**Background**

Operators who deliver meals and small groceries by air fly each bag from a depot to a customer's garden. They need an unmanned electric multirotor that hovers, lowers a paper bag on a line, and flies home without landing. They buy it for their own fleets, and their ground crew loads and services it between flights.

**Goals**

- Carry 4 kg in the operator's paper bag, 268 x 151 x 304 mm with cord handles, inside the aircraft.
- Put the bag on the ground from a 15 m hover within 10 s, and know when it has landed.
- Get free within a second if the line is held or caught.
- Fly 4 km out and back at 80 km/h, in wind of 36 km/h and heavy rain.
- Hover on 2.5 kW from a 44.4 V supply.
- Have its battery changed by hand, without tools, in under a minute.
- Stay in the air after the loss of any one motor, and for 120 s after the loss of the main supply.
- If control is lost, stop the rotors and come down slowly.

**Constraints**

- 19 kg without payload.
- No more than 2.3 m wide and 1.9 m long over the turning rotors, to fit the depot's bays. It lands in the operator's cradle.
- Aviation rules ask for remote identification and anti-collision lights.
- 100 aircraft a year, at a middle price: cost matters, but mass and time on the ground matter more.
- The maker is a small builder of unmanned aircraft with machining, sheet metal, tube work, welding, printing and assembly. Its suppliers cast, forge, mould, thermoform, extrude, work rubber and make circuit boards. Neither it nor they work in fibre composites.

# The design

## What the air and the bag ask

My weight estimate is 21.9 kg empty, so I size everything for 25.9 kg with the bag, not for the 23 kg that the brief implies. That is 254 N, or 31.8 N for each of eight rotors. I estimate 2,210 rpm in hover. At the motors' 3,800 rpm, thrust would be 31.8 x (3,800/2,210)² = 94 N a rotor, three times the weight; their peak torque stops short of that. To be safe, the structure must still hold 188 N at each arm's end and 3 g on the payload.

## Choices that shape the aircraft

| Question | Chosen | Weighed against it |
|---|---|---|
| Rotors | Four coaxial pairs, 762 mm across | Four single rotors can't lose one. Eight side by side, four in a row along each flank, are at most 1.9/4 = 0.475 m across: 1.42 m² of disc against 1.82, so 13% more ideal power |
| Rear arms | One tube from pod to pod | Two stubs would pass 91 N m of bending into the frame |
| Letting go | Cut a single-use line | A hook needs a second run of the winch and can snag on the way up |
| Holding the doors | Crank past its dead centre | A servo holding the bag would draw current all the way |
| Skin | Thermoformed halves | An injection mould for a body nearly 1 m long doesn't pay at 100 a year |

The rear pods stand 1,300 mm apart, and the front ones 1,125 mm apart, 900 mm ahead and 218 mm lower. The bay's floor slopes 25 degrees in hover.

## Arms that carry 188 N at the tip

Without carbon tube, the arms are 6061-T6, 30 x 1.5 mm. The rear spar is clamped 164 mm either side of its middle, so it bends with 188 N x 486 mm = 91 N m. Its weakest section is at the clamp's bolt hole: Z is about 775 mm³, which gives 118 MPa against about 275 at yield. The hole's edge sees two to three times this, so its fatigue life must be calculated and tested. Each front arm is swept 28 degrees and held by two clamps, 500 and 575 mm from the pod. It sees 188 x 500 / 912 = 103 MPa.

The side frames are folded channels with a knee where the slope ends. A brake can't carry a flange round the knee, so only a 32 x 2 mm web is left there. It would see 88 N m / 341 mm³ = 258 MPa, above the yield of 5052-H32, so a riveted 3 mm plate bridges it. Alone, the plate sees 88 N m / 559 mm³ = 157 MPa at its rivet holes, against about 275. But the four rivets behind the knee take 88 N m / (4 x 17.9 mm) = 1.2 kN each: their strength must be shown, or more rivets added.

## Motors, pods and blades

Each motor is a flat outrunner that drives its propeller directly, on two 12 x 24 x 6 bearings. Hover at 3.0 to 3.9 kW is 375 to 490 W a motor; at 85% and 2,210 rpm that is 1.4 to 1.8 N m, against 1.8 rated. If one motor stops, its partner needs about twice this, 2.8 to 3.6 N m, against a peak of 3.5.

The speed controllers sit in the pods, so only two leads of 7 mm, with supply and signal, run to each pod. The upper and lower pod halves are alike. The blades fold on steel sleeves between two like clamp plates.

## Lowering 4 kg on a thread

The spool holds 20 m of 1.2 mm cellulose twine. Full, it pulls at 22.4 mm, so 39 N asks 0.88 N m. A 3:1 belt brings this to 0.29 N m, just within the motor's rated 0.32; its peak of 2.3/3 = 0.77 covers losses and slowing down. The brake's 0.5 N m slips at 0.5 x 3 / 0.0224 = 67 N, above the bag's weight, and at 1.5 / 0.0156 = 96 N on the core, still well under the 155 N at which the twine's knot parts.

The winch stands on a load cell, which tells when the bag lands. The line runs through a ceramic eye and down over a sheave. A servo blade shears it at the eye: 0.45 N m at 16 mm gives 28 N.

The bag rides on two door leaves. Half its weight, 20 N, acts about 81 mm from each hinge: 1.6 N m, or 94 N in the pushrod. On an 18 mm crank that could ask 1.7 N m of a servo rated at 1.5. Instead the crank rests on a stop 5 degrees past centre. The line is drawn taut before take-off, so the opening doors let the bag down on to it. At 3 g the pushrod is pressed with 3 x 94 = 282 N; rod, crank and stop have yet to be checked for that.

## Power that can fail, and a way down

Two 22.2 V, 22 Ah packs in series give 44.4 V and 977 Wh. They slide into a dock with flared rails and a floating plug, under one latch. Two 37 V, 2.2 Ah reserve packs take over through ideal diodes. Three flight computers share the control.

A spring-launched parachute for 30 kg has its own trigger, which also opens the rotors' enable circuit. Its four bridle legs end in shackles on the knee plates and the winch's bridge. A beacon and two flashing lamps are fitted for the aviation rules.

## Materials and processes at 100 aircraft a year

| Pieces | Material | Process, and what it asks |
|---|---|---|
| Shell, cover, hatch | ASA, 1.6 mm | Thermoformed; one wall thickness, openings routed afterwards |
| Foot panels, brackets, sills, dock, guards | PA12 | Nylon powder printing; no tooling, so skin curves and bosses are free |
| Side frames, decks, gussets, bulkheads, bridge, door leaves | 5052-H32 | Laser and brake; straight bends |
| Spar and front arms | 6061-T6 | Sawn tube, drilled in a jig |
| Pod halves, 800 a year | A356 | Investment cast; 2 mm walls, 0.5 mm stock on machined faces |
| Motor bases, bells, shafts | 6061-T6, 7075-T6, 303 | Turned; bases and bells also milled |
| Blade clamps, root clamps, winch frame | 6061-T6 | Milled, mostly from one side |
| Blades, 1,600 a year in two hands | PA6-GF30 | Injection moulded; roots kept to 6.4 mm against voids |
| Battery case | PC-ABS V0 | Injection moulded; 1 degree of draft |
| Spool; cutter blade | Acetal; 420 steel | Turned; cut, hardened and ground |

Motors' windings and magnets, bearings, servos, controllers, winch motor, load cell, packs and parachute are bought.

## Cables, assembly and service

The rear leads leave the spar half way up its front wall, where bending strains it least, and run along the side frames to the power board. The front leads go straight in.

The frame is riveted first; then come liner, doors and winch. The lower shell goes on from below, the tubes slide in through its seals, and the upper clamp halves, gussets and deck close over them. Parachute, boards and cover follow, then the propellers, and last the battery and the hatch.

Unhooking two elastic loops frees the hatch, which gives access to bag, spool and battery. With the battery's dock off, the power board lifts out through a notch in the upper deck, and the sensors come out from below on their own panel.

## Check against the brief

| Target | Verdict |
|---|---|
| 19 kg empty | Missed: 21.9 kg estimated. It stays the specified figure, to be won back: 17 Ah packs save 5 x 5/22 = 1.1 kg, if cruise allows. Will the buyer take the other 1.8 kg, and what stronger motors, larger rotors and launcher add? |
| Hover on 2.5 kW | Missed: ideal power is √(254³ / (2 x 1.225 x 1.82)) = 1.9 kW, so 3.0 to 3.9 kW at 63 to 49% overall. Besides less mass it needs larger rotors, whose pods must move outward too: the 0.24 m left in the bays allows 0.12 m more, so 0.88 m across. Even at 23 kg ideal power is then 1.4 kW, and 1.4/2.5 = 56% overall must still be shown |
| 44.4 V | Met: 2 x 22.2 V in series |
| 2.3 x 1.9 m | Met: 2.06 x 1.66 m |
| Landing in the cradle | Not shown: it has no legs, so the operator must say where the cradle bears on the belly |
| 4 kg in the given bag | Met on size: about 9 mm free each side between the bay's guides. Full paper bags bulge, so their way out through the doors is to be tested |
| 15 m in 10 s | Met: 3.1 m/s even at the core, so under 5 s plus slowing down |
| Sense landing | To be tested on the load cell |
| Free in a second | To be tested: the blade swings 30 degrees at 500 degrees/s, but its 28 N must shear the twine |
| 4 km at 80 km/h in wind | To be tested: 7.5 min of flight and 1.5 of hover at 3.9 kW take 585 of 977 Wh, if cruise asks no more than hover |
| Heavy rain | To be tested: sealed winch bearings, potted controllers, drained pods |
| Battery in a minute | To be tested |
| One motor lost | Missed: the partner runs well above its rated 1.8 N m, so only for a short time, and the upper estimate passes its peak. With the larger rotors, motors rated for at least 3.6 x 0.88/0.76 = 4.2 N m are needed; they weigh more |
| 120 s on reserve | To be tested: 130 of 163 Wh at 3.9 kW keep a fifth in hand, where 2 Ah packs would keep 12%. Each pack gives 53 A, too much for a 50 A fuse, so 70 A ones are fitted. In 120 s their leads' 5.3 mm² of copper warms by about 60 K, even uncooled |
| Slow descent, rotors stopped | Missed: rated for 30 kg against 25.9, but it may need more height to open than a 15 m hover gives. Over people that could kill: a faster, gas-driven launcher must be proven from 15 m, at some cost in mass. Knee plates and bridge must also be sized for its opening load |
| Identification and lights | Fitted; approval to be tested |
| Middle price | Not costed: castings, moulds and bought parts must be priced before release |

The weak spots are my own trades. Aluminium and solid plastics cost the mass target, and most other margins shrink with it. The front blades pass only 24 mm from the cover, and a strike could bring the aircraft down: the front pods must move outward by what arms and blades bend, which has to be worked out with the larger rotors. The blade's eye, moulded in nylon, needs a spin and fatigue test.

## What keeps it from flying over gardens

The model that follows has none of these changes yet. All of them hold up its release, those for mass and hover power too; on mass, so does the buyer's answer.

design.py (build123d, millimetres) builds the pieces and their assembly, and ends with product, the parts list, where each made piece names the folder of its shop programs. Its other words: bodies: what moves as one, the first standing still; joins: how the copies of a body hold; joints: a tree, each at 0 in the pose drawn; stops: copies that meet at the end of a range; loops: pins that close a linkage; couples: gears, screws, belts and cables; cables: drawn only; order: each copy with the way it comes from, and how far; show: about six seconds of the product at work; stands: false if it is held, hung or bolted down; yearly: how many are made in a year; spec: the ratings, loads, sizes and flows of such a product; drives: what moves each axis; tools: tool points with their payload; balances: it walks, flies, swims or balances. Part 1 of 4:

FILE: design.py
"""Coaxial eight-rotor delivery aircraft, hovering with its doors open and a bag on its line."""

import functools
import math

from build123d import *


# Attitude. The rotors stand upright, and the body is pitched between the two pairs of arms.
HOVER = 489
REAR_SPAN, FRONT_SPAN, WHEELBASE, FRONT_DROP, SWEEP = 1300, 1125, 900, 218, 28  # the front blades clear the cover by 24
BODY_PITCH, DECK_PITCH = 17, 25
LEVEL = Pos(0, -WHEELBASE / 2, HOVER)  # on the rear arms' axis
BODY = LEVEL * Rot(-BODY_PITCH, 0, 0)  # square to the seam
DECK = LEVEL * Rot(-DECK_PITCH, 0, 0)  # square to the belly
FRONT = LEVEL * Pos(0, 0, -FRONT_DROP)  # level with the front arms
SIDES = (-1, 1)  # left, right

# Skin, in BODY. Half outlines are spline poles from the rear end to the front end.
WALL, BOND = 1.6, 0.1
SEAM, CROWN, CROWN_Y, CROWN_SCALE = 24, 282, 445, (0.22, 0.1)  # crown
RIM = [(0, -127), (67, -124), (129, -108), (174, -85), (201, -44), (213, 22), (229, 118), (243, 251),
       (251, 402), (252, 552), (238, 655), (201, 743), (149, 808), (75, 841), (0, 849)]
KEEL = [(0, 32), (50, 32), (100, 32), (145, 32), (172, 40), (173, 95), (174, 166), (176, 260),
        (176, 354), (176, 430), (173, 464), (150, 477), (100, 480), (50, 480), (0, 480)]
RISE = (0, 0.4, 0.8, 1, 1)
TUMBLE = {1: ((0, 0.015, 0.1, 0.55, 1), (0, 0.02, 0.44, 0.66, 1), (0, 0.01, 0.13, 0.55, 1)),  # side, rear, front
          -1: ((0, 0.02, 0.19, 0.59, 1), (0, 0.01, 0.15, 0.55, 1), (0, 0.01, 0.36, 0.75, 1))}
WATERLINES = (0, 0.08, 0.18, 0.3, 0.42, 0.54, 0.66, 0.78, 0.9, 1)
HATCH_W, HATCH_END, HATCH_SKIRT, HATCH_GAP, HATCH_CORNER = 360, 602, 18, 1.2, 6  # front end
OPENING_W, OPENING_Y, OPENING_R, GASKET_W = 316, (20, 578), 40, 6
TONGUE_W, TONGUE_PAD, TONGUE_REACH, TONGUE_T, TONGUE_PLAY, TONGUE_RAMP = 120, 30, 12, 3, 0.4, (8, 2)
SEAM_GAP, SEAL_H, SEAL_T, SEAL_WEB, SEAL_LIP, GASKET_T = 0.8, 12, 1.5, 1, 0.4, 1.6
SHELL_BUTTON, HATCH_BUTTON = (2.4, 0.35), (2.28, 0.04)  # station round the rim, curve parameter from the seam (0) to the belly or crown (1)
SHELL_BUTTON_D, HATCH_BUTTON_D, BUTTON_FOOT, BUTTON_NECK, BUTTON_WAIST, LOOP_D = 23, 18, 1, 4, 5, 2.5
DISH_D, DISH_DEPTH, DISH_SLOPE = 22, 1.6, 25  # under the shell's buttons; the hatch is too steep for one
BUTTON_THREAD, STUD_HOLE, DRAIN = 4.2, 3.4, (3, 30, 16)
PANEL = [(-38, 185, 0), (-30, 146, 30), (-12, 119, 25), (-9, 84, 14), (30, 84, 18), (42, 112, 30), (28, 150, 40), (26, 185, 0)]
PANEL_TILT, PANEL_FROM, PANEL_GAP, PANEL_LAP = 45, 110, 0.8, 6
FOOT_ROOT, FOOT_TIP, FOOT_R, FOOT_SEAM = (179, 21, -41), (198, -4, -41), (12.5, 5.5), (1.5, 0.8, 0.6)  # seam: distance, width, depth
LAMP_Y, LAMP_Z, LAMP_X, LAMP_D, LAMP_H, LAMP_BODY_D, LAMP_BODY_H, LEAD_HOLE = 100, 113, 224, 42, 13, 30, 4, 6
BRACKETS = ((135, 6.15), (461, 8.46))  # place along the deck, station of its screw
BRACKET_W, BRACKET_T, BRACKET_SEAT, BRACKET_PAD, COVER_SCREW_AT = 30, 5, 3, 10, 0.03

# Arms and pods. A pod's x runs along its arm, toward the body.
ARM_D, ARM_WALL, ARM_FROM, ARM_TO, ARM_HOLE = 30, 1.5, 40, 585, 33
ARM_SEAL, SEAL_SLANT, SEALS_AT = (29.2, 33.2, 5), 20, ((447, -144), (447, -36), (416, -90), (416, -90))  # along each arm, turned about it
LEAD_D, LEAD_LANE, BUNG, SPAR_EXITS, EXIT_HOLE = 7, 7, (6, 1.5), (45, 95), 10  # two leads to each pod
CLAMPS_AT, SPAR_CLAMP_X, CLAMP_L, CLAMP_T, CLAMP_BOLTS, CLAMP_GAP, CLAMP_LEAD_IN = (500, 575), 164, 52, 10, 41, 1, 0.5
POD_D, POD_H, POD_WALL, POD_EDGE, POD_STOCK = 86, 20, 2, 2, 0.5
PEDESTAL_W, PEDESTAL_TOP, PEDESTAL_T, PEDESTAL_R = 42, 28, 3, 6
SLEEVE_D, SLEEVE_END, FLARE_FROM, FLARE_R, FLARE_HOLLOW, CHEEK_W = 34, 98, 60, 40, 53, 38
SLEEVE_LUGS, SLEEVE_LUG_Y, SLEEVE_LUG_H, SLEEVE_RELIEF, RELIEF_FROM = (75, 90), 20.5, 3.4, 0.2, 66  # the lugs' screws take 0.3 N m
LUG_W, LUG_R, LUG_H, LUG_ANGLES = 8, 47.5, 5.5, (45, 135, 225, 315)
CROSS_BOLT_X, CROSS_BOSS_H = 84, 17.5
VENTS_X, VENT_L, VENT_W = (-26, -31.5, -37), 16, 3
OUTLET_W, WEEP_D, WEEP_X, WEEP_Z, PEDESTAL_RIB = 18, 2, 12, 23, (7, 3)
ESC_L, ESC_W, ESC_HOLES, ESC_SEAT, ESC_PLATE, ESC_H, ESC_THREAD, PHASE_X, PHASE_HOLE = 62, 32, 54, 10, 2, 7, 5.5, 33, 7
M2_HOLE, M3_HOLE, M4_HOLE, M5_HOLE, RIVET_HOLE, PILOT_HOLE = 2.2, 3.4, 4.5, 5.5, 4.1, 2.3
CLINCH_M4, CLINCH_M3, STANDOFF_H, UNIT_THREAD = 5.4, 4.2, 6, 8

# Motors, as heights over the pod's middle.
BASE_D, BASE_FOOT_D, BASE_PCD, BASE_PILOT, BASE_SPIGOT, BASE_FLOOR = 57, 50, 38, 28, 2, 35
BASE_TUBE_D, BASE_RIM_D, BASE_SHOULDER_D = 29, 51, 21
BASE_DRAIN_D, BASE_DRAIN_PCD = 3.3, 45  # rain leaves the ring pocket beside the pedestal
STATOR_D, STATOR_BORE, STATOR_Z, STATOR_H, SLOTS, POLES, COIL_H = 78, 54, 36.5, 10, 36, 42, 2
BELL_D, RING_BORE, MAGNET_BORE, RING_Z, RING_TOP = 86, 83, 79, 36, 48.5
SPIGOT_Z, SPIGOT_BORE, BELL_UNDER, BELL_RIM, BELL_CONE, BELL_TOP = 46.7, 80, 49.7, 51.7, 54.5, 57
SPOKES, SPOKE_W, WINDOW_R, WINDOW_CORNER, NOTCH_W, NOTCH_STEP = 6, 4, (21.5, 38), 3.2, 8, 16
BEARING_6901, MOTOR_RACE, BEARINGS_Z, SHIM_D, SHAFT_SHORT, RETAINER_T = (12, 24, 6), 15.8, (32, 42.7), 15, 0.3, 1.2
SEAT_PRESS, SHAFT_PRESS, SHAFT_HEAD_D, SHAFT_HEAD_H, SHAFT_THREAD, PROP_PILOT, PILOT_TOP = 0.01, 0.04, 15, 2, 11, 10, 72

# Propellers: 30 x 10.5 inch. Rows: radius, chord, leading edge ahead of the blade's line, thickness, angle, fullness (1: the neck's oval, 0: the aerofoil).
HUB_D, HUB_PCD, HUB_T, HUB_END_D, HUB_POCKET_D, HUB_POCKET_PCD, HUB_FLOOR = 39, 23, 4, 22, 11, 25, 1.5
BLADE_R, ROOT_T, GATE_FLAT, CAMBER, CAMBER_FROM, TRAILING = 31, 7, 0.5, 0.035, 18, 0.9
PIVOT_SLEEVE, ROOT_PLAY, WAVE_WASHER = (5.1, 8), 0.6, (8.4, 16, 0.5)  # each root folds on a clamped steel sleeve, over a wave washer
NECK = [(29, 21, 10.5, 6, 0, 1), (38, 27, 13.5, 6, 0, 1), (46, 32, 16, 6, 0, 1), (56, 36, 17, 6, 4, 0.75), (68, 41, 18, 5.6, 12, 0.3)]  # flares from the root's eye into the blade
BLADE = [*NECK, (100, 60, 23, 4.4, 21, 0), (140, 68, 26, 4.4, 17, 0),
         (200, 63, 24, 4, 12, 0), (270, 51, 19, 3.2, 9, 0), (330, 38, 13, 2.4, 7.5, 0), (365, 26, 6, 1.8, 6.5, 0), (381, 11, -3, 1.4, 6.5, 0)]
PROP_ANGLES = (205, 195, 330, 345, 325, 170, 335, 345)
PROP_HANDS = (-1, 1, 1, -1, 1, -1, -1, 1)  # 1: anticlockwise from above

# Helical antenna on the rear left arm.
ANTENNA_X, ANTENNA_Z, ANTENNA_BASE, ANTENNA_TOP = -230, 36, (29, 22), (25, 37)
COLLAR_W, COLLAR_D, COLLAR_EAR, COLLAR_SLIT, COLLAR_BOLT_Z = 14, 38, 12, 2, -23
COAX_D, COAX_HOLE, COAX_AT = 2, 4, (-208, 22, 4)  # where its lead enters the body

DECK_T, DECK_GAP, FRAME_X, FRAME_T, FRAME_FLANGE, FRAME_BOLT_X = 1.5, 40, 170, 2, 22, 184
FRAME_FROM, FRAME_TO, KNEE_GAP, FRAME_WINDOW = 18, 656, 9, 16
REAR_BOLTS_Y, FRONT_BOLTS_Y = (28, 66), (496, 570, 644)
GUSSET = [(112, -28, 6), (172, -28, 6), (192, 18, 10), (192, 75, 5), (172, 75, 5), (166, 52, 10), (112, 28, 6)]
FRONT_DECK = {1: [(192, 484, 5), (192, 662, 15), (150, 746, 15), (45, 760, 15)],
              -1: [(117, 468, 5), (133, 484, 10), (192, 484, 5), (192, 656, 15), (124, 702, 15), (36, 746, 15)]}
KNEE_T, KNEE_W, KNEE_RIVETS, KNEE_ROWS, LUG_AT, LUG_R_OUT = 3, 36, ((466, 498), (486, 526)), 16, (471, 42), 9
BOARD_NOTCH, TIES_Y, TIE = (124, 576), (80, 185, 290, 395), (3.6, 1)
FRAME_WINDOWS = ((80, 115, 150, 185, 290, 325, 360, 395), (570, 605, 638))
BULKHEAD_W, BULKHEAD_Z, BULKHEAD_TAB, BULKHEAD_RIVETS = 326, (-37, 60), (25, 30), (15, 15)
BULKHEAD_NOTCH, EDGE_GUARD, REAR_LEAD_Y = (155, 20, 4), (8, 3, 1.5, 30), 50  # where the rear rotors' leads turn in behind the bulkhead

# Bay and doors, in DECK.
BELLY, BAY_Y, BAY_L, BAY_W, BAY_R = -50, 245, 366, 323, 6
LINER_T, LINER_W, LINER_R, LINER_LOW, LINER_HIGH, LINER_STEP = 1, 327, 10, 143, 215, (-30, 25)
LINER_SCREWS = ((-100, -29), (0, -29), (100, -29), (-100, 54), (100, 54))
GUIDE_X, GUIDE_Y, GUIDE_Z, GUIDE_LAP = 143, (150, 415), (-27, 30), 14
SILL_W, SILL_D, SILL_POST, LEDGE, LEDGE_W = 314, 14, 14, 4, 276
DOOR_T, DOOR_GAP, DOOR_EDGE, HINGE_X, BAR, JOURNAL, JOURNAL_PLAY = 1.2, 1, 160, 148, 8, 6, 0.04
BUSH_D, BUSH_L, BUSH_FLANGE = 7, 10, (11, 0.5)
DOOR_SCREWS = range(-165, 166, 55)
LEVER_L, LEVER_T, LEVER_HUB, CRANK_R, ROD_L, ROD_T, ROD_W, LINK_Y, PIN_D, PIVOT_D = 24, 6, 10, 18, 70, 3, 8, 449, 2.5, 4
SERVO, SERVO_HOLES, SERVO_SHAFT, SERVO_EAR_Y, EAR_T, POST, HORN, OVER_CENTRE = (40, 20, 38), (48, 10), 10, 464, 2.5, (33, 7), (8, 5), 5  # standard servo

# Winch, from the line's eye on the back of the bridge: y is up and z is aft. The line runs forward, and down over a sheave.
LINE_Y, LINE_Z, SHEAVE, SHEAVE_Z, SHEAVE_RACE, FORK_T = 234, 158, (20, 16, 6), -29, (3, 5, 7), 3
BRIDGE_T, BRIDGE_Y_SPAN, BRIDGE_TOP, BRIDGE_LIP, BRIDGE_LEG_Z, BRIDGE_LEG, BRIDGE_BOLTS, BRIDGE_EYE = 2, (-78, -18), (105, 18), 14, (8, 60), 292, 36, (-40, -51)
BRIDGE_CORNER = 6  # on the top lip, under the hatch
SPOOL_CORE, WOUND_D, SPOOL_D, SPOOL_W, SPOOL_FLANGE, SPOOL_Z, LINE_D = 30, 46, 52, 30, 3, 50, 1.2  # seven layers make 20 m
BEARING_688, WINCH_BOSS_D, WINCH_X, WINCH_T, BELT_CENTRES, BELT_SETTING = (8, 16, 5), 24, (23, 44), 5, 58.6, 3
WINCH_MOTOR, MOTOR_PCD, MOTOR_PILOT, PULLEY_TEETH, BELT_W, BELT_T = (42, 78), 28, 18, (20, 60), 9, 1.4
BEARING_FLANGE, SPOOL_RACE, PULLEY_HUB, SET_SCREW_Z, MOTOR_FLAT = (18, 1.1), 10.6, (16, 22), 15.5, 2
LINE_IN, LINE_OUT, CLEAR_DROP, SHOW_DROP, EYE_L, EYE_GAP = 150, 15000, 300, 480, 18, 0.05
CELL, CELL_X, CELL_HOLES, CELL_SPACER, WINCH_FOOT = (80, 12.7), 19, (5, 20, 60, 75), 3, (16, 5)
CUTTER_X, CUTTER_Z, CUTTER_T, CUTTER_PARK, CUTTER_SWING, CUTTER_BEVEL = -16, -12.5, 1, 31, 30, 25
SHIELD_X, SHIELD_POST, SHIELD_T, SHIELD_LEAD = (-8, 12), (-34, -18), 2, 1.5
MICRO_SERVO, MICRO_HOLES, MICRO_SHAFT = (23, 12.2, 22.5), 28, 5.5
GUARD_R, GUARD_T, GUARD_X, GUARD_LEG = (18.5, 23), 1.5, (50, 74), (-25.5, -17.5)
PAYLOAD_BOARD, PAYLOAD_AT, DRIVER, DRIVER_AT, ARMING_AT, ARMING_D = (92, 46), (-112, -52), (46, 42, 12), (134, -52), (-116, -14), 16

# Bag. It hangs by its rear handle, and so leans. It is loaded through the hatch, and rides on the shut doors ahead of the bridge, with the
# handle's eyelets 68 below the sheave. The winch draws the line taut before take-off, so the opening doors let the bag down on to it.
BAG, BAG_T, BAG_LEAN, HANDLE_Z = (268, 151, 304), 0.5, 22, -106
HANDLE_W, HANDLE_D, HANDLE_RISE, HANDLE_DROP = 94, 4.5, 46, 38

# Batteries, boards, parachute and sensors.
PACK, CASE, CASE_WALL, CASE_DRAFT, CASE_Y, CASE_RIB, CASE_KEYS = (206, 91, 61), (230, 124, 130), 2, 1, 556, 8, (24, 32)
PACK_SHIFT, PACK_PAD = 5, (48, 80, 8.5)  # each pack lies against foam, with 15 free at the end where its leads leave
EAR_D, EAR_H, EAR_Y, PLUG_BOSS = 6.4, 12, 50, 3
DOCK_T, DOCK_H, DOCK_EAR, DOCK_RIB, FUNNEL = 5, 74, (137, 24), (6, 22), (4.5, 14)  # the funnels catch the case 6 aside
PLUG, PLUG_Y, PLUG_FLOAT, UNIT_FOOT = (44, 14, 12), -47, 1.3, 2
LATCH, LATCH_TOP, LATCH_BARB, CATCH, FUSE_BOX, FUSE_AT = (30, 3.5), 100, 2.2, 2.5, (24, 50, 24), (84, 672)
RESERVE, RESERVE_AT, STRAP_W, CRADLE_FLOOR, PAD_T, RECESS, LID_T, MONITOR = (104, 35, 73), (100, 722), 20, 5, 1, 2.5, 3, (130, 64, 22)
POWER_BOARD, POWER_Y, POWER_STANDOFF, INSULATOR = (230, 96), 518, 8, (212, 80, 0.25)  # the fuses' blades stand 1.3 over the insulator
FLIGHT_BOARD, FLIGHT_X, BOARD_T, BOARD_EDGE, BOARD_CORNER = (66, 54), 72, 1.6, 4, 3
TRAY, DAMPER, DAMPERS_AT, PATCH, PATCH_X = (340, 60), (10, 12), (120, 20), (38, 13), 149
MODEM, MODEM_AT, BEACON, BEACON_AT = (40, 66, 16), (159, 530), (34, 46, 14), (148, 598)
CHUTE_D, CHUTE_H, CHUTE_Y, CHUTE_PCD, SOCKET_WALL, SOCKET_FLOOR, SOCKET_PCD, SOCKET_EAR = 82, 246, 705, 50, 2, 5, 100, (12, 3)
CAP_Y, CAP_D, CAP_LAP, CAP_GAP, CAP_T, CAP_SEAL_T, RISER_SLOT = 660, 102, 5, 1, 2, 1.5, 12
SHACKLE_D, SHACKLE_JAW, SHACKLE_L, BRIDLE_D = 4, 8, 16, 4
SENSOR_Y, SENSOR_SLOT, SENSOR_TOP, SENSOR_FACE = 616, (196, 58), -280, -302
SENSOR_SCREWS, SENSOR_SEAT, SENSOR_LEDGE, SENSOR_BOSS, SENSOR_RIB = (108, 46), -299, 5, (12, 11), (3, 10)
SENSORS = {"Camera": (-72, 22), "Spotlight": (0, 40), "Rangefinder": (72, 28)}

# Sockets on the boards: x, y, and the way the lead leaves (None: upward)
RESERVE_PORT, BOARD_END = 95, POWER_BOARD[1] / 2
POWER_PORTS = {
    "plus": (-12, -39, None), "minus": (12, -39, None), "battery": (25, -31, None),
    **{name: (x, -BOARD_END, 270) for name, x in (("computer 1", -98), ("arming", -83), ("left door", -67), ("payload", -52), ("winch", 44), ("right door", 67), ("computer 2", 83), ("computer 3", 98))},
    "left modem": (-74, 30, None), "right modem": (74, 30, None), "beacon": (-60, 36, None), "trigger": (60, 36, None),
    **{name: (x, BOARD_END, 90) for name, x in (("Camera", -74), ("Spotlight", -60), ("Rangefinder", 60), ("reserve left", -RESERVE_PORT), ("reserve right", RESERVE_PORT))},
    **{f"rear {side} {level}": (s * 115, y, 90 - s * 90) for s, side in ((-1, "left"), (1, "right")) for level, y in (("lower", -6), ("upper", 14))},
    **{f"front {side} {level}": (s * x, BOARD_END, 90) for s, side in ((-1, "left"), (1, "right")) for level, x in (("lower", 28), ("upper", 10))},
}
FLIGHT_PORTS = {"bus": (0, 27, 90), "antenna": (24, -8, None)}
PAYLOAD_PORTS = {"supply": (-46, 0, 180), "left lamp": (-26, -23, 270), "right lamp": (-12, -23, 270), "cutter": (46, -4.8, 0), "load cell": (46, 4.4, 0), "driver": (26, 23, 90)}

# Sizes that follow from those above.
SHELL_IN = BELLY + WALL
HINGE_Z = SHELL_IN + DOOR_T + BAR / 2
SILL_TOP = BULKHEAD_Z[0]
BAY_END = BAY_L / 2 + 0.5 + LINER_T  # from the bay's middle to each bulkhead
KNEE_Y = FRONT_DROP / math.sin(math.radians(DECK_PITCH))
LEVER_REACH = LEVER_L * math.sqrt(0.5)
CRANK_X, CRANK_Z = HINGE_X + LEVER_REACH - ROD_L - CRANK_R, HINGE_Z + LEVER_REACH  # crank and rod in line when shut
OPEN_REACH = HINGE_X - LEVER_REACH - CRANK_X
CRANK_ANGLE = math.degrees(math.acos((CRANK_R**2 + OPEN_REACH**2 - ROD_L**2) / (2 * CRANK_R * OPEN_REACH)))
SPOOL_Y = -(WOUND_D - LINE_D) / 2
SHEAVE_R = (SHEAVE[1] + LINE_D) / 2
WINCH_Y = LINE_Y + SHEAVE_Z - SHEAVE_R
SPOOL_END = SPOOL_W / 2 + SPOOL_FLANGE
WINCH_FACE = WINCH_X[1] + WINCH_T
PULLEY_X = WINCH_FACE + 2
PULLEY_D = [teeth * 2 / math.pi - 0.51 for teeth in PULLEY_TEETH]  # GT2 tip diameters
SHAFT_Z = BEARINGS_Z[0] + SHAFT_SHORT  # so that the retaining screw clamps inner rings, spacer and shim solid against the bell
BLADE_Z = BELL_TOP + ROOT_T + HUB_T + ROOT_T / 2
TAP_DRILL = {2: 1.6, 3: 2.5, 4: 3.3, 5: 4.2, 6: 5}
PITCH = {2: 0.4, 3: 0.5, 4: 0.7, 5: 0.8, 6: 1, 16: 1}
UP = (Align.CENTER, Align.CENTER, Align.MIN)
CUT, KEEP = Mode.SUBTRACT, Mode.INTERSECT


def polar(r, angle):
    return r * math.cos(math.radians(angle)), r * math.sin(math.radians(angle))


def circle_of(d, count, first=45):
    return [polar(d / 2, first + 360 * k / count) for k in range(count)]


def corners(w, h):
    return [(i * w / 2, j * h / 2) for i in SIDES for j in SIDES]


def board_holes(size):
    return corners(size[0] - 2 * BOARD_EDGE, size[1] - 2 * BOARD_EDGE)


def facing(at, way):
    return Plane(at, z_dir=way).location


def point(place, *at):
    return (place * Pos(*at)).position


def block(x, y, z):
    """A box between two values on each axis."""
    return Solid.make_box(abs(x[1] - x[0]), abs(y[1] - y[0]), abs(z[1] - z[0]), Plane((min(x), min(y), min(z))))


def rod(d, start, end):
    along = Vector(end) - Vector(start)
    return Solid.make_cylinder(d / 2, along.length, Plane(start, z_dir=along))


def turned(profile):
    """A half section of (diameter, z) points, revolved about Z."""
    return Solid.revolve(Face(Wire.make_polygon([(d / 2, 0, z) for d, z in profile])), 360, Axis.Z)


def tapped(d, depth):
    """A blind tapped hole down from z = 0, with the drilled room under its thread."""
    core, floor = TAP_DRILL[d], depth + 3 * PITCH[d]
    return turned([(0, 0), (d, 0), (d, -depth), (core, -depth), (core, -floor), (0, -floor - 0.18 * core)])


def rounded(points):
    """A polygon of (x, y, corner radius) points."""
    face = Face(Wire.make_polygon([p[:2] for p in points]))
    for x, y, radius in points:
        if radius:
            face = face.fillet_2d(radius, [face.vertices().sort_by_distance((x, y, 0))[0]])
    return face if face.normal_at().Z > 0 else -face


def symmetric(half):
    return rounded(half + [(-x, y, r) for x, y, r in half[::-1]])


def channel(width, depth, t):
    """Sheet bent to a U with an inside radius of one thickness: its back on y = 0, its legs toward +y."""
    a, b = width / 2, width / 2 - t
    return rounded([(-a, depth, 0), (-a, 0, 2 * t), (a, 0, 2 * t), (a, depth, 0), (b, depth, 0), (b, t, t), (-b, t, t), (-b, depth, 0)])


def cord(d, points, tangents=None):
    path = Edge.make_spline([Vector(p) for p in points], tangents)
    return Solid.sweep(Face(Wire.make_circle(d / 2, Plane(path @ 0, z_dir=path % 0))), Wire([path]))


def mirrored(part):
    with BuildPart() as other:
        add(part.mirror(Plane.YZ))
    return other.part


# ---------------------------------------------------------------- Skin

def bezier(poles, t):
    return sum(math.comb(4, i) * t**i * (1 - t) ** (4 - i) * v for i, v in enumerate(poles))


def outline(half, station):
    poles = half + [(-x, y) for x, y in half[-2:0:-1]]
    k, f = math.floor(station), station % 1
    weights = ((1 - f) ** 3, 3 * f**3 - 6 * f * f + 4, -3 * f**3 + 3 * f * f + 3 * f + 1, f**3)
    return [sum(w * poles[(k - 1 + j) % len(poles)][i] for j, w in enumerate(weights)) / 6 for i in (0, 1)]


def surface(half, station, t):
    """The upper (1) or lower (-1) skin, from the seam (t = 0) to the flat of the crown or belly (t = 1)."""
    x, y = outline(RIM, station)
    flat = (CROWN_SCALE[0] * x, CROWN_Y + CROWN_SCALE[1] * (y - CROWN_Y)) if half > 0 else outline(KEEL, station)
    side, rear, front = (bezier(poles, t) for poles in TUMBLE[half])
    k = (y - RIM[0][1]) / (RIM[-1][1] - RIM[0][1])
    x, y = x + (flat[0] - x) * side, y + (flat[1] - y) * (rear + (front - rear) * k * k * (3 - 2 * k))
    slope = math.radians(DECK_PITCH - BODY_PITCH)
    top = CROWN if half > 0 else BELLY / math.cos(slope) - y * math.tan(slope)
    return Vector(x, y, SEAM + (top - SEAM) * bezier(RISE, t))


def normal(half, station, t, step=1e-5):
    along = surface(half, station + step, t) - surface(half, station - step, t)
    return (along.cross(surface(half, station, t + step) - surface(half, station, t - step)) * half).normalized()


def skin(half, station, t, out=0.0):
    return surface(half, station, t) + normal(half, station, t) * out


def on_skin(half, station, t, out=0.0):
    return facing(skin(half, station, t, out), normal(half, station, t))


@functools.cache
def hull(half, out=0.0, skirt=0.0, rim=SEAM):
    """One half of the body as a solid, grown by out; a skirt runs on below the seam."""
    stations = range(2 * len(RIM) - 2)
    rings = [[skin(half, s, t, out) for s in stations] for t in WATERLINES]
    rings[0] = [Vector(p.X, p.Y, rim) for p in rings[0]]
    if skirt:
        slopes = [surface(half, s, 0.001) - surface(half, s, 0) for s in stations]
        rings.insert(0, [p - slope * (skirt / slope.Z) for p, slope in zip(rings[0], slopes)])
    knots = list(range(len(stations) + 1))
    return Solid.make_loft([Wire([Edge.make_spline(ring, periodic=True, parameters=knots)]) for ring in rings])


def room(out):
    return hull(1, out).fuse(hull(-1, out))


IN_BODY = BODY.inverse()
BAY_PLANE = Plane(IN_BODY * DECK * Pos(0, BAY_Y, BELLY))
PANEL_PLANE = Plane((0, 0, 0), x_dir=(0, 1, 0), z_dir=(polar(1, PANEL_TILT)[0], 0, -polar(1, PANEL_TILT)[1]))
SENSOR_PLANE = Plane((0, point(IN_BODY * LEVEL, 0, SENSOR_Y, SENSOR_FACE).Y, -60))
PODS = [*(LEVEL * Pos(s * REAR_SPAN / 2, 0, 0) * Rot(0, 0, 90 + s * 90) for s in SIDES),
        *(FRONT * Pos(s * FRONT_SPAN / 2, WHEELBASE, 0) * Rot(0, 0, 90 + s * (90 + SWEEP)) for s in SIDES)]
CLAMPS = [*(DECK * Pos(s * SPAR_CLAMP_X, 0, 0) for s in SIDES), *(pod * Pos(x, 0, 0) for pod in PODS[2:] for x in CLAMPS_AT)]
SPAR_BOLT_SEATS = [clamp * Pos(0, y * CLAMP_BOLTS / 2, 0) for clamp in CLAMPS[:2] for y in (*SIDES, 0)]
ARM_BOLT_SEATS = [clamp * Pos(0, y * CLAMP_BOLTS / 2, 0) for k, clamp in enumerate(CLAMPS[2:]) for y in (*SIDES, 0)[:2 + k % 2]]
COVER_SCREWS = [(1, s * station, COVER_SCREW_AT) for s in SIDES for _, station in BRACKETS]


def panel_prism(grow):
    face = rounded(PANEL)
    face = Face(face.outer_wire().offset_2d(grow)) if grow else face
    return Solid.extrude(PANEL_PLANE.offset(PANEL_FROM) * face, PANEL_PLANE.z_dir * 110)


def arm_passage(k):
    place = IN_BODY * PODS[k]
    return rod(ARM_HOLE, point(place, 340, 0, 0), point(place, CLAMPS_AT[0], 0, 0))


def dishes(wall=0.0):
    """The hollows in which the shell's two buttons stand, as they lie a wall further in."""
    floor, rise = -DISH_DEPTH - wall, DISH_DEPTH + 1
    profile = [(0, floor), (DISH_D + wall / 2, floor), (DISH_D + wall / 2 + 2 * rise / math.tan(math.radians(DISH_SLOPE)), floor + rise), (0, floor + rise)]
    return [on_skin(-1, s * SHELL_BUTTON[0], SHELL_BUTTON[1]) * turned(profile) for s in SIDES]


def skin_hole(d, half, station, t):
    return rod(d, skin(half, station, t, 8), skin(half, station, t, -8))


def make_lower_shell():
    with BuildPart() as shell:
        add(hull(-1) - dishes())
        add(hull(-1, -WALL) - dishes(WALL), mode=CUT)
        with BuildSketch(BAY_PLANE):
            RectangleRounded(BAY_W, BAY_L, BAY_R)
        extrude(amount=8, both=True, mode=CUT)
        add(sensor_prism(0), mode=CUT)
        add([panel_prism(0), panel_prism(0).mirror(Plane.YZ)], mode=CUT)
        add([arm_passage(2), arm_passage(3)], mode=CUT)
        add([skin_hole(STUD_HOLE, -1, s * SHELL_BUTTON[0], SHELL_BUTTON[1]) for s in SIDES], mode=CUT)
    return shell.part


def hatch_opening(grow=0):
    with BuildSketch() as opening:
        with Locations((0, sum(OPENING_Y) / 2)):
            RectangleRounded(OPENING_W + 2 * grow, OPENING_Y[1] - OPENING_Y[0] + 2 * grow, OPENING_R + grow)
    return opening.face()


def parachute_opening():
    """The launcher's mouth, and a slot through which the bridle rises into the hatch's opening."""
    with BuildSketch() as opening:
        with Locations((0, CAP_Y)):
            Circle(CAP_D / 2)
            Rectangle(RISER_SLOT, CAP_Y - OPENING_Y[1] + 10, align=(Align.CENTER, Align.MAX))
    return opening.face()


def make_top_cover():
    with BuildPart() as cover:
        add(hull(1, rim=SEAM + SEAM_GAP))
        add(hull(1, -WALL, rim=SEAM + SEAM_GAP), mode=CUT)
        extrude(hatch_opening(), amount=2 * CROWN, mode=CUT)
        extrude(parachute_opening(), amount=2 * CROWN, mode=CUT)
        add(rod(LEAD_HOLE, (-LAMP_X, LAMP_Y, LAMP_Z), (LAMP_X, LAMP_Y, LAMP_Z)), mode=CUT)
        add([skin_hole(M3_HOLE, *spot) for spot in COVER_SCREWS], mode=CUT)
    return cover.part


def make_hatch():
    edge = SEAM - HATCH_SKIRT
    with BuildPart() as hatch:
        add(hull(1, HATCH_GAP + WALL, HATCH_SKIRT + 2))
        add(hull(1, HATCH_GAP, HATCH_SKIRT + 2), mode=CUT)
        with BuildSketch(Plane.XZ.offset(-HATCH_END)):
            add(symmetric([(HATCH_W / 2, edge, HATCH_CORNER), (HATCH_W / 2, 2 * CROWN, 0)]))
        extrude(amount=HATCH_END - 2 * RIM[0][1], mode=KEEP)
        add([skin_hole(STUD_HOLE, 1, s * HATCH_BUTTON[0], HATCH_BUTTON[1]) for s in SIDES], mode=CUT)
    return hatch.part


def make_hatch_tongue():
    """Bonded under the hatch's front end. Its two ramped noses draw it down under the cover, and the bridle passes between them."""
    edge, across, tall = OPENING_Y[1], (-TONGUE_W / 2, TONGUE_W / 2), (CROWN / 2, 2 * CROWN)
    under, (run, drop) = hull(1, -WALL - TONGUE_PLAY), TONGUE_RAMP
    heel = under.find_intersection_points(Axis((0, edge + TONGUE_REACH - run, CROWN), (0, 0, -1)))[0][0]
    with BuildPart() as tongue:
        add(block(across, (edge - 5, edge + TONGUE_REACH), tall) & under)
        add(under.rotate(Axis(heel, (1, 0, 0)), -math.degrees(math.atan2(drop, run))), mode=KEEP)
        add(block(across, (edge - TONGUE_PAD, edge - 1), tall) & hull(1, HATCH_GAP - BOND))
        add(hull(1, -WALL - TONGUE_PLAY - TONGUE_T), mode=CUT)
        add(block((-RISER_SLOT, RISER_SLOT), (edge - 1, edge + TONGUE_REACH), tall), mode=CUT)
    return tongue.part


def make_hatch_gasket():
    with BuildPart() as gasket:
        extrude(hatch_opening(2 + GASKET_W), amount=2 * CROWN)
        extrude(hatch_opening(2), amount=2 * CROWN, mode=CUT)
        add(block((-CROWN, CROWN), (RIM[0][1], RIM[-1][1]), (0, 2 * SEAM)), mode=CUT)
        add(hull(1, GASKET_T), mode=KEEP)
        add(hull(1), mode=CUT)
    return gasket.part


def seam_line(half, out, z=SEAM):
    ring = [skin(half, s, 0, out) for s in range(2 * len(RIM) - 2)]
    return Wire([Edge.make_spline([Vector(p.X, p.Y, z) for p in ring], periodic=True, parameters=list(range(len(ring) + 1)))])


def make_seam_seal():
    """A T-section: its web is squeezed between the two rims, and its lip presses into the cover."""
    with BuildPart() as seal:
        extrude(Face(seam_line(1, -WALL - BOND)), amount=SEAL_H / 2, both=True)
        extrude(Face(seam_line(1, SEAL_LIP - WALL - BOND, SEAM + SEAM_GAP / 2)), amount=(SEAL_H - SEAM_GAP) / 2, dir=(0, 0, 1))
        extrude(Face(seam_line(1, -2 * BOND, SEAM + SEAM_GAP / 2)), amount=SEAL_WEB / 2, both=True)
        extrude(Face(seam_line(1, -WALL - BOND - SEAL_T)), amount=SEAL_H, both=True, mode=CUT)
    return seal.part


def foot(grow=0.0):
    root, tip = Vector(FOOT_ROOT), Vector(FOOT_TIP)
    with BuildPart(mode=Mode.PRIVATE) as cone:
        with BuildSketch(Plane.XZ):
            with Locations((0, (tip - root).length)):
                Circle(FOOT_R[1] + grow)
            Circle(FOOT_R[0] + grow)
            make_hull()
            split(bisect_by=Plane.YZ)
        revolve(axis=Axis.Z)
    return facing(root, tip - root) * cone.part


@functools.cache
def foot_panel():
    """Let into the shell round the rear spar, and bonded from inside by its flange."""
    below_seal, (away, width, depth) = SEAM - SEAL_H / 2 - 1, FOOT_SEAM
    with BuildPart() as panel:
        add(panel_prism(PANEL_LAP) & hull(-1, -WALL - BOND))
        add(panel_prism(-PANEL_GAP) & hull(-1))
        add(foot(away + width) - foot(away) - hull(-1, -depth), mode=CUT)
        add(foot())
        add(hull(-1, -2 * WALL - BOND), mode=CUT)
        add(block((0, CROWN), (-60, 60), (below_seal, 2 * SEAM)) & hull(-1, -WALL + BOND), mode=CUT)
        add(arm_passage(1), mode=CUT)
    return panel.part


def make_right_foot_panel():
    return foot_panel()


def make_left_foot_panel():
    with BuildPart() as panel:
        add(mirrored(foot_panel()))
        add(rod(COAX_HOLE, (-LAMP_X, *COAX_AT[1:]), (-FRAME_X, *COAX_AT[1:])), mode=CUT)
    return panel.part


@functools.cache
def shell_bracket(k):
    """Screwed on the side frame and bonded to the shell; its top takes a screw of the cover. In DECK."""
    y, station = BRACKETS[k]
    in_deck, foot = DECK.inverse() * BODY, DECK_GAP / 2
    screw = in_deck * on_skin(1, station, COVER_SCREW_AT, -WALL - BOND)
    wall, top, span = screw.position.X - BRACKET_PAD, screw.position.Z + 7, (y - BRACKET_W / 2, y + BRACKET_W / 2)
    with BuildPart() as bracket:
        add(block((FRAME_X + 5, wall + 30), span, (foot, foot + BRACKET_T)))
        add(block((wall, wall + 30), span, (foot, top)))
        with BuildSketch(Plane.XZ.offset(-y)):
            Polygon((FRAME_X + 30, foot + 1), (wall + 1, foot + 1), (wall + 1, top - 10), align=None)
        extrude(amount=BRACKET_T / 2, both=True)
        add(in_deck * room(-WALL - BOND), mode=KEEP)
        add(in_deck * (block((0, CROWN), (y - 60, y + 60), (SEAM - SEAL_H / 2 - 0.5, SEAM + SEAL_H / 2 + 0.5)) - room(-WALL - SEAL_T - 0.8)), mode=CUT)
        with Locations((FRAME_BOLT_X, y, foot + BRACKET_T)):
            CounterBoreHole(M4_HOLE / 2, 4.2, BRACKET_T - BRACKET_SEAT)
        add(rod(4, point(screw, 0, 0, 1), point(screw, 0, 0, -15)), mode=CUT)  # heat-set insert M3
    return bracket.part


def make_rear_right_bracket():
    return shell_bracket(0)


def make_front_right_bracket():
    return shell_bracket(1)


def make_rear_left_bracket():
    return mirrored(shell_bracket(0))


def make_front_left_bracket():
    return mirrored(shell_bracket(1))


def button_profile(d, top_d, head):
    under = BUTTON_FOOT + BUTTON_NECK
    return [(0, 0), (9, 0), (9, BUTTON_FOOT), (BUTTON_WAIST, BUTTON_FOOT), (BUTTON_WAIST, under), (d, under), (d, under + 1), (top_d, under + head), (0, under + head)]


SHELL_BUTTON_PROFILE, HATCH_BUTTON_PROFILE = button_profile(SHELL_BUTTON_D, 12, 4), button_profile(HATCH_BUTTON_D, 15, 2)


def make_shell_button():
    with BuildPart() as button:
        add(turned(SHELL_BUTTON_PROFILE))
        add(Rot(180, 0, 0) * tapped(3, BUTTON_THREAD), mode=CUT)
    return button.part


def make_hatch_button():
    with BuildPart() as button:
        add(turned(HATCH_BUTTON_PROFILE))
        add(Rot(180, 0, 0) * tapped(3, BUTTON_THREAD), mode=CUT)
    return button.part


@functools.cache
def make_right_latch_loop():
    """Elastic cord round the necks of two buttons, drawn over the hatch's edge."""
    r, lift, proud = (BUTTON_WAIST + LOOP_D) / 2, BUTTON_FOOT + BUTTON_NECK / 2, HATCH_GAP + WALL
    low, high = skin(-1, *SHELL_BUTTON, lift - DISH_DEPTH), skin(1, *HATCH_BUTTON, proud + lift)
    rim, out = skin(1, HATCH_BUTTON[0] - 0.06, 0, proud + LOOP_D / 2 + 0.6), normal(1, HATCH_BUTTON[0], 0)
    edge, across = rim - Vector(0, 0, HATCH_SKIRT) + out * 0.8, Vector(0, 0, 1).cross(out).normalized()
    ends = []
    with BuildPart() as loop:
        for centre, axis, toward in ((low, normal(-1, *SHELL_BUTTON), edge - low), (high, normal(1, *HATCH_BUTTON), rim - high)):
            leave = (toward - axis * toward.dot(axis)).normalized()
            side = axis.cross(leave)
            add(Solid.revolve(Face(Wire.make_circle(LOOP_D / 2, Plane(centre + side * r, z_dir=leave))), 180, Axis(centre, axis)))
            ends.append((centre, side * math.copysign(r, side.dot(across)), leave))
        for s in SIDES:
            (start, first), (end, last) = ((centre + side * s, leave) for centre, side, leave in ends)
            add(cord(LOOP_D, [start, edge + across * (s * r), rim + out * 0.8 + across * (s * r), end], [first, -last]))
    return loop.part


def make_left_latch_loop():
    return mirrored(make_right_latch_loop())


@functools.cache
def make_right_lamp_seat():
    with BuildPart() as seat:
        with BuildSketch(Plane.YZ.offset(LAMP_X)):
            with Locations((LAMP_Y, LAMP_Z)):
                Circle(LAMP_D / 2 + 1)
                Circle(LAMP_BODY_D / 2 + BOND, mode=CUT)
        extrude(amount=-40)
        add(hull(1, BOND), mode=CUT)
    return seat.part


def make_left_lamp_seat():
    return mirrored(make_right_lamp_seat())


CHUTE = FRONT * Pos(0, CHUTE_Y, SOCKET_FLOOR - DECK_GAP / 2)
CHUTE_BOLTS, SOCKET_BOLTS = circle_of(CHUTE_PCD, 3, -90), [polar(SOCKET_PCD / 2, angle) for angle in (90, 225, 315)]
SOCKET_D, SOCKET_TOP = CHUTE_D + 0.6 + 2 * SOCKET_WALL, DECK_GAP + DECK_T - SOCKET_FLOOR


def cap_ring(bore, d):
    return Pos(0, CAP_Y, 0) * turned([(bore, CROWN / 2), (d, CROWN / 2), (d, CROWN), (bore, CROWN)])


def make_parachute_cap():
    """Bonded on the launcher's lid, with which it leaves. It only lies on the cover, so nothing is in its way."""
    lid = IN_BODY * CHUTE * Pos(0, 0, CHUTE_H + BOND)
    with BuildPart() as cap:
        add(rod(CAP_D + 2 * CAP_LAP, (0, CAP_Y, CROWN / 2), (0, CAP_Y, CROWN)) - hull(1, CAP_GAP))
        with BuildSketch(Plane(lid)):
            Circle(CHUTE_D / 2)
            Circle(CHUTE_D / 2 - 2, mode=CUT)
        extrude(amount=80)
        add(hull(1, CAP_GAP + CAP_T), mode=KEEP)
    return cap.part


def make_cap_seal():
    """Foam under the cap's rim, squeezed on to the cover."""
    with BuildPart() as seal:
        add(cap_ring(CAP_D + 1, CAP_D + 2 * CAP_LAP - 1) & hull(1, CAP_GAP))
        add(hull(1, CAP_GAP - CAP_SEAL_T), mode=CUT)
    return seal.part


def make_slot_strip():
    """Stuck into the bridle's slot from below; the rising bridle peels it off and pulls it through."""
    span, tall = (OPENING_Y[1], CAP_Y - CAP_D / 2), (CROWN / 2, 2 * CROWN)
    with BuildPart() as strip:
        add(block((-RISER_SLOT / 2, RISER_SLOT / 2), span, tall) & hull(1))
        add(block((-RISER_SLOT / 2 - 3, RISER_SLOT / 2 + 3), span, tall) & hull(1, -WALL - BOND))
        add(hull(1, -WALL - BOND - SEAL_T), mode=CUT)
    return strip.part


def make_parachute_socket():
    """The launcher is screwed into it on the bench. It stands on the lower deck, which takes the recoil, and is screwed down from above."""
    with BuildPart() as socket:
        add(rod(SOCKET_D, (0, 0, -SOCKET_FLOOR), (0, 0, SOCKET_TOP + SOCKET_EAR[1])))
        with BuildSketch(Plane.XY.offset(SOCKET_TOP)):
            for x, y in SOCKET_BOLTS:
                SlotCenterPoint((x / 2, y / 2), (x, y), SOCKET_EAR[0])
            with Locations(*SOCKET_BOLTS):
                Circle(M3_HOLE / 2, mode=CUT)
        extrude(amount=SOCKET_EAR[1])
        add(rod(SOCKET_D - 2 * SOCKET_WALL, (0, 0, 0), (0, 0, CHUTE_H)), mode=CUT)
        add(rod(CHUTE_PCD - 14, (0, 0, -SOCKET_FLOOR), (0, 0, 0)), mode=CUT)
        with Locations(*(Pos(x, y, -SOCKET_FLOOR) * Rot(180, 0, 0) for x, y in CHUTE_BOLTS)):
            CounterBoreHole(M4_HOLE / 2, 4.2, RECESS)
    return socket.part


SENSOR_SEATS = {name: LEVEL * Pos(x, SENSOR_Y, SENSOR_TOP) for name, (x, _) in SENSORS.items()}

SENSOR_FIXINGS = [LEVEL * Pos(x, SENSOR_Y + y, SENSOR_SEAT) for x, y in corners(*SENSOR_SCREWS)]


def sensor_prism(grow):
    with BuildSketch(SENSOR_PLANE) as slot:
        SlotOverall(SENSOR_SLOT[0] + 2 * grow, SENSOR_SLOT[1] + 2 * grow)
    return Solid.extrude(slot.sketch.face(), (0, 0, -80))


def upright(d, seat, start, end):
    return rod(d, point(IN_BODY * seat, 0, 0, start), point(IN_BODY * seat, 0, 0, end))


def make_sensor_frame():
    """Bonded inside the belly's slot, with four bosses for the panel."""
    with BuildPart() as frame:
        add(sensor_prism(PANEL_LAP) - sensor_prism(-SENSOR_LEDGE) - hull(-1, -WALL - BOND - SENSOR_RIB[0]))
        add([upright(SENSOR_BOSS[0], seat, -5, SENSOR_BOSS[1]) for seat in SENSOR_FIXINGS])
        add(hull(-1, -WALL - BOND), mode=KEEP)
        add([upright(PILOT_HOLE, seat, -5, SENSOR_BOSS[1]) for seat in SENSOR_FIXINGS], mode=CUT)
        add([upright(d + 7, SENSOR_SEATS[name], -60, 0) for name, (_, d) in SENSORS.items()], mode=CUT)
    return frame.part

def make_sensor_panel():
    """Comes out from below with its sensors, which look straight down in a hover. It drains the shell's lowest point."""
    with BuildPart() as panel:
        add(sensor_prism(-PANEL_GAP) & hull(-1))
        add([upright(9, seat, 0, 8) for seat in SENSOR_FIXINGS])
        add(hull(-1, -WALL - BOND), mode=CUT)
        rib = block((SENSORS["Camera"][0], SENSORS["Rangefinder"][0]), (-SENSOR_RIB[0] / 2, SENSOR_RIB[0] / 2), (-5, SENSOR_RIB[1]))
        add(IN_BODY * LEVEL * Pos(0, SENSOR_Y, SENSOR_SEAT) * rib & hull(-1, -1))
        for name, (_, d) in SENSORS.items():
            add(upright(d + 5, SENSOR_SEATS[name], -60, 0) & hull(-1, -1))
            add(upright(d + 2 * BOND, SENSOR_SEATS[name], -60, 0), mode=CUT)
        add([upright(d, seat, -8, top) for seat in SENSOR_FIXINGS for d, top in ((M3_HOLE, 8), (6, 0))], mode=CUT)
        add(upright(DRAIN[0], LEVEL * Pos(DRAIN[1], SENSOR_Y + DRAIN[2], SENSOR_SEAT), -5, 8), mode=CUT)
    return panel.part


def make_antenna_bracket():
    """A slit collar on the arm, which runs along x, with the antenna's cup on a neck."""
    with BuildPart() as bracket:
        with BuildSketch(Plane.YZ):
            Circle(COLLAR_D / 2)
            with Locations((0, COLLAR_BOLT_Z)):
                RectangleRounded(COLLAR_EAR, 11, 1)
            Polygon((-17, 5), (17, 5), (11, ANTENNA_Z - 1), (-11, ANTENNA_Z - 1), align=None)
        extrude(amount=COLLAR_W / 2, both=True)
        add(turned([(0, ANTENNA_Z - 9), (23, ANTENNA_Z - 9), (26, ANTENNA_Z - 5), (26, ANTENNA_Z), (0, ANTENNA_Z)]))
        mouth = [(0, COLLAR_W / 2), (ARM_D + 1, COLLAR_W / 2), (ARM_D, COLLAR_W / 2 - 0.5)]
        add(Rot(0, 90, 0) * turned(mouth + [(d, -z) for d, z in mouth[::-1]]), mode=CUT)
        add(block((-COLLAR_W, COLLAR_W), (-COLLAR_SLIT / 2, COLLAR_SLIT / 2), (-COLLAR_D, 0)), mode=CUT)
        add(rod(M3_HOLE, (0, -COLLAR_EAR, COLLAR_BOLT_Z), (0, COLLAR_EAR, COLLAR_BOLT_Z)), mode=CUT)
        add(block((-1.75, 1.75), (-COLLAR_D, COLLAR_D), (ANTENNA_Z - 13, ANTENNA_Z)), mode=CUT)  # way for the lead
        for s in SIDES:
            add(rod(M3_HOLE, (s * 10, 0, ANTENNA_Z - 10), (s * 10, 0, ANTENNA_Z)), mode=CUT)
    return bracket.part


# ---------------------------------------------------------------- Arms, pods, motors and propellers

SPAR_END = REAR_SPAN / 2 - ARM_FROM
# Holes in the tubes: place along x, diameter, angle from upright, and whether it passes both walls.
ARM_HOLES = [(CROSS_BOLT_X, 3.1, 0, True), (CLAMPS_AT[1], 4.1, 0, True)]
SPAR_HOLES = [(s * x, *hole) for s in SIDES for x, *hole in ((REAR_SPAN / 2 - CROSS_BOLT_X, 3.1, 0, True), (SPAR_CLAMP_X, 4.1, -DECK_PITCH, True),
                                                            *((x, EXIT_HOLE, -90, False) for x in SPAR_EXITS))]


def arm(start, end, holes):
    with BuildPart() as tube:
        with BuildSketch(Plane.YZ.offset(start)):
            Circle(ARM_D / 2)
            Circle(ARM_D / 2 - ARM_WALL, mode=CUT)
        extrude(amount=end - start)
        for x, d, angle, through in holes:
            add(Pos(x, 0, 0) * Rot(angle, 0, 0) * rod(d, (0, 0, -ARM_D * through), (0, 0, ARM_D)), mode=CUT)
    return tube.part


def make_rear_spar():
    """One tube from pod to pod. The leads leave it where it is not strained, half way up its front wall."""
    return arm(-SPAR_END, SPAR_END, SPAR_HOLES)


def make_front_arm():
    return arm(ARM_FROM, ARM_TO, ARM_HOLES)


def clamp_outline():
    with BuildSketch() as half:
        with Locations((0, (DECK_GAP + CLAMP_GAP) / 4)):
            RectangleRounded(CLAMP_L, (DECK_GAP - CLAMP_GAP) / 2, 1)
        Circle(ARM_D / 2, mode=CUT)
    return half.face()


def make_root_clamp():
    with BuildPart() as clamp:
        extrude(Plane.YZ * clamp_outline(), amount=CLAMP_T / 2, both=True)
        mouth = [(0, CLAMP_T / 2), (ARM_D + 2 * CLAMP_LEAD_IN, CLAMP_T / 2), (ARM_D, CLAMP_T / 2 - CLAMP_LEAD_IN)]
        add(Rot(0, 90, 0) * turned(mouth + [(d, -z) for d, z in mouth[::-1]]), mode=CUT)
        with GridLocations(0, CLAMP_BOLTS / 2, 1, 3):
            Hole(M4_HOLE / 2)
    return clamp.part


def flare(r, end):
    """The sleeve's radius r, swelling toward the drum, as a solid about x."""
    reach, centre = FLARE_R + SLEEVE_D / 2 - r, Vector(FLARE_FROM, SLEEVE_D / 2 + FLARE_R)
    last = min(end, FLARE_FROM) - FLARE_FROM
    arc = [centre + Vector(dx, -math.sqrt(reach**2 - dx**2)) for dx in (-31, -20, last)]
    with BuildPart() as body:
        with BuildSketch():
            with BuildLine():
                ThreePointArc(*arc)
                Polyline(arc[2], *([(end, r)] if end > FLARE_FROM else []), (end, 0), (arc[0].X, 0), arc[0])
            make_face()
        revolve(axis=Axis.X, revolution_arc=180)
    return body.part


LUGS = [polar(LUG_R, a) for a in LUG_ANGLES]
SLEEVE_BOLTS = [(x, s * SLEEVE_LUG_Y) for x in SLEEVE_LUGS for s in SIDES]
ESC_SCREWS = [(0, s * ESC_HOLES / 2) for s in SIDES]


@functools.cache
def pod_outside():
    with BuildPart() as pod:
        Cylinder(POD_D / 2, POD_H, align=UP)
        fillet(pod.edges().sort_by(Axis.Z)[-1], POD_EDGE)
        add(flare(SLEEVE_D / 2, SLEEVE_END) & block((0, SLEEVE_END), (-POD_D, POD_D), (0, POD_H)))
        with BuildSketch() as pedestal:
            RectangleRounded(PEDESTAL_W, PEDESTAL_W, PEDESTAL_R)
            Rectangle(PEDESTAL_RIB[0], PEDESTAL_W / 2 + PEDESTAL_RIB[1], align=(Align.CENTER, Align.MIN))
            fillet(pedestal.vertices().filter_by_position(Axis.X, -PEDESTAL_RIB[0], PEDESTAL_RIB[0]), 1.4)
        extrude(amount=PEDESTAL_TOP + POD_STOCK)
        fillet(pod.edges(Select.NEW), 1)
        with BuildSketch():
            with PolarLocations(LUG_R - 2, len(LUG_ANGLES), LUG_ANGLES[0]):
                RectangleRounded(LUG_W + 4, LUG_W, 2)
        extrude(amount=LUG_H)
        with BuildSketch():
            with Locations(*((x, 0) for x in SLEEVE_LUGS)):
                SlotCenterToCenter(2 * SLEEVE_LUG_Y, LUG_W + 1, rotation=90)
        extrude(amount=SLEEVE_LUG_H)
        with Locations((CROSS_BOLT_X, 0)):
            Cylinder(LUG_W / 2, CROSS_BOSS_H, align=UP)
        extrude(pod.faces().sort_by(Axis.Z)[0], amount=POD_STOCK)
    return pod.part


@functools.cache
def pod_casting():
    floor, bore = POD_H - POD_WALL, ARM_D - 2 * POD_STOCK
    with BuildPart() as pod:
        add(pod_outside())
        with BuildPart(mode=CUT) as hollow:
            Cylinder(POD_D / 2 - POD_WALL, 2 * floor)
            fillet(hollow.edges().sort_by(Axis.Z)[-1], 1)
            with BuildSketch():
                RectangleRounded(PEDESTAL_W - 2 * POD_WALL, PEDESTAL_W - 2 * POD_WALL, PEDESTAL_R - POD_WALL)
            extrude(amount=PEDESTAL_TOP - PEDESTAL_T)
            fillet(hollow.edges().group_by(Axis.Z)[-1], 1)
            with Locations(*((x, y, ESC_SEAT - POD_STOCK) for x, y in ESC_SCREWS)):
                Cylinder(3.5, POD_H, align=UP, mode=CUT)
        with BuildPart(mode=CUT) as cheeks:
            add(flare(SLEEVE_D / 2 - POD_WALL, FLARE_HOLLOW) & block((0, SLEEVE_END), (-CHEEK_W / 2, CHEEK_W / 2), (0, floor)))
            extrude(cheeks.faces().sort_by(Axis.Z)[0], amount=2 * POD_STOCK)
            Cylinder(POD_D / 2, 2 * POD_H, mode=CUT)
        add([rod(bore, (POD_D / 3, 0, 0), (SLEEVE_END, 0, 0))], mode=CUT)
        add(block((0, PEDESTAL_W / 2 + 1.5), (-OUTLET_W / 2, OUTLET_W / 2), (0, PEDESTAL_TOP - PEDESTAL_T)), mode=CUT)  # air outlet toward the arm
        with BuildSketch(Plane.XY.offset(floor)):
            with Locations(*((x, 0) for x in VENTS_X)):
                SlotOverall(VENT_L, VENT_W, rotation=90)
            Circle(BASE_PILOT / 2 - 1)
        extrude(amount=POD_H, mode=CUT)
    return pod.part


def make_pod_half():
    """Upper and lower half alike: the lugs are tapped on one side, and clear on the other."""
    with BuildPart() as pod:
        add(pod_casting())
        add(block((-POD_D, 2 * POD_D), (-POD_D, POD_D), (0, PEDESTAL_TOP)), mode=KEEP)
        add(block((RELIEF_FROM, 2 * POD_D), (-POD_D, POD_D), (-1, SLEEVE_RELIEF)), mode=CUT)
        add(rod(ARM_D, (POD_D / 3, 0, 0), (SLEEVE_END, 0, 0)), mode=CUT)
        add(block((-8, 8), (-ESC_L / 2 - 2, ESC_L / 2 + 2), (0, ESC_SEAT)), mode=CUT)
        with Locations(*(Pos(x, y, ESC_SEAT) * Rot(180, 0, 0) for x, y in ESC_SCREWS)):
            add(tapped(3, ESC_THREAD), mode=CUT)
        for d, places in ((BASE_PILOT, [(0, 0)]), (M4_HOLE, circle_of(BASE_PCD, 4)), (PHASE_HOLE, [(PHASE_X, 0)]), (3, LUGS[:2]),
                          (M3_HOLE, [*LUGS[2:], *SLEEVE_BOLTS, (CROSS_BOLT_X, 0)])):
            with Locations(*places):
                Hole(d / 2)
        add([rod(WEEP_D, (s * WEEP_X, 0, WEEP_Z), (s * WEEP_X, -PEDESTAL_W, WEEP_Z)) for s in SIDES], mode=CUT)
    return pod.part


BASE_TOP, BASE_BOTTOM = BEARINGS_Z[1] + BEARING_6901[2], PEDESTAL_TOP - BASE_SPIGOT
BASE_BELOW = [(BASE_PILOT - 0.85, BASE_BOTTOM), (BASE_PILOT - 0.05, BASE_BOTTOM + 0.4), (BASE_PILOT - 0.05, PEDESTAL_TOP),
              (BASE_FOOT_D, PEDESTAL_TOP), (BASE_D, PEDESTAL_TOP + 4)]
BASE_ABOVE = [(STATOR_BORE - 1.05, BASE_TOP), (STATOR_BORE - 0.05, BASE_TOP - 0.5), (STATOR_BORE - 0.05, STATOR_Z), (BASE_D, STATOR_Z)]
BASE_SEATS = [[(BEARING_6901[1] + 0.8, end), (BEARING_6901[1] - SEAT_PRESS, end + way * 0.4), (BEARING_6901[1] - SEAT_PRESS, floor), (BASE_SHOULDER_D, floor)]
              for end, floor, way in ((BASE_BOTTOM, BEARINGS_Z[0] + BEARING_6901[2], 1), (BASE_TOP, BEARINGS_Z[1], -1))]
BASE_DRAINS = circle_of(BASE_DRAIN_PCD, 4, 0)


def make_motor_base():
    with BuildPart() as base:
        add(turned(BASE_BELOW + BASE_ABOVE[::-1] + BASE_SEATS[1] + BASE_SEATS[0][::-1]))
        with BuildSketch(Plane.XY.offset(BASE_FLOOR)):
            Circle(BASE_RIM_D / 2)
            Circle(BASE_TUBE_D / 2, mode=CUT)
        extrude(amount=BASE_TOP, mode=CUT)
        with Locations(*circle_of(BASE_PCD, 4)):
            Hole(4 / 2)
        with Locations(*BASE_DRAINS):
            Hole(BASE_DRAIN_D / 2)
    return base.part


BELL_ABOVE = [(HUB_D - 1, BELL_TOP), (HUB_D, BELL_TOP - 0.5), (HUB_D, BELL_CONE), (BELL_D - 2, BELL_RIM), (BELL_D, BELL_RIM - 1)]
BELL_BELOW = [(RING_BORE - 0.65, SPIGOT_Z), (RING_BORE - 0.05, SPIGOT_Z + 0.3), (RING_BORE - 0.05, RING_TOP), (BELL_D, RING_TOP)]
BELL_RECESS = [(SPIGOT_BORE, SPIGOT_Z), (SPIGOT_BORE, BELL_UNDER), (BEARING_6901[0], BELL_UNDER)]
BELL_BORE = [(SHAFT_HEAD_D + 0.5, BELL_TOP), (SHAFT_HEAD_D + 0.5, BELL_TOP - SHAFT_HEAD_H - 0.2), (BEARING_6901[0] + 0.8, BELL_TOP - SHAFT_HEAD_H - 0.2),
             (BEARING_6901[0], BELL_TOP - SHAFT_HEAD_H - 0.6)]


def bell_window():
    """The window between two spokes, centred on x."""
    with BuildSketch() as window:
        Circle(WINDOW_R[1])
        Circle(WINDOW_R[0], mode=CUT)
        apex = SPOKE_W / 2 / math.sin(math.pi / SPOKES)
        x, y = polar(BELL_D, 180 / SPOKES)
        Polygon((apex, 0), (apex + x, -y), (apex + x, y), align=None, mode=KEEP)
        fillet(window.vertices(), WINDOW_CORNER)
    return window.face()
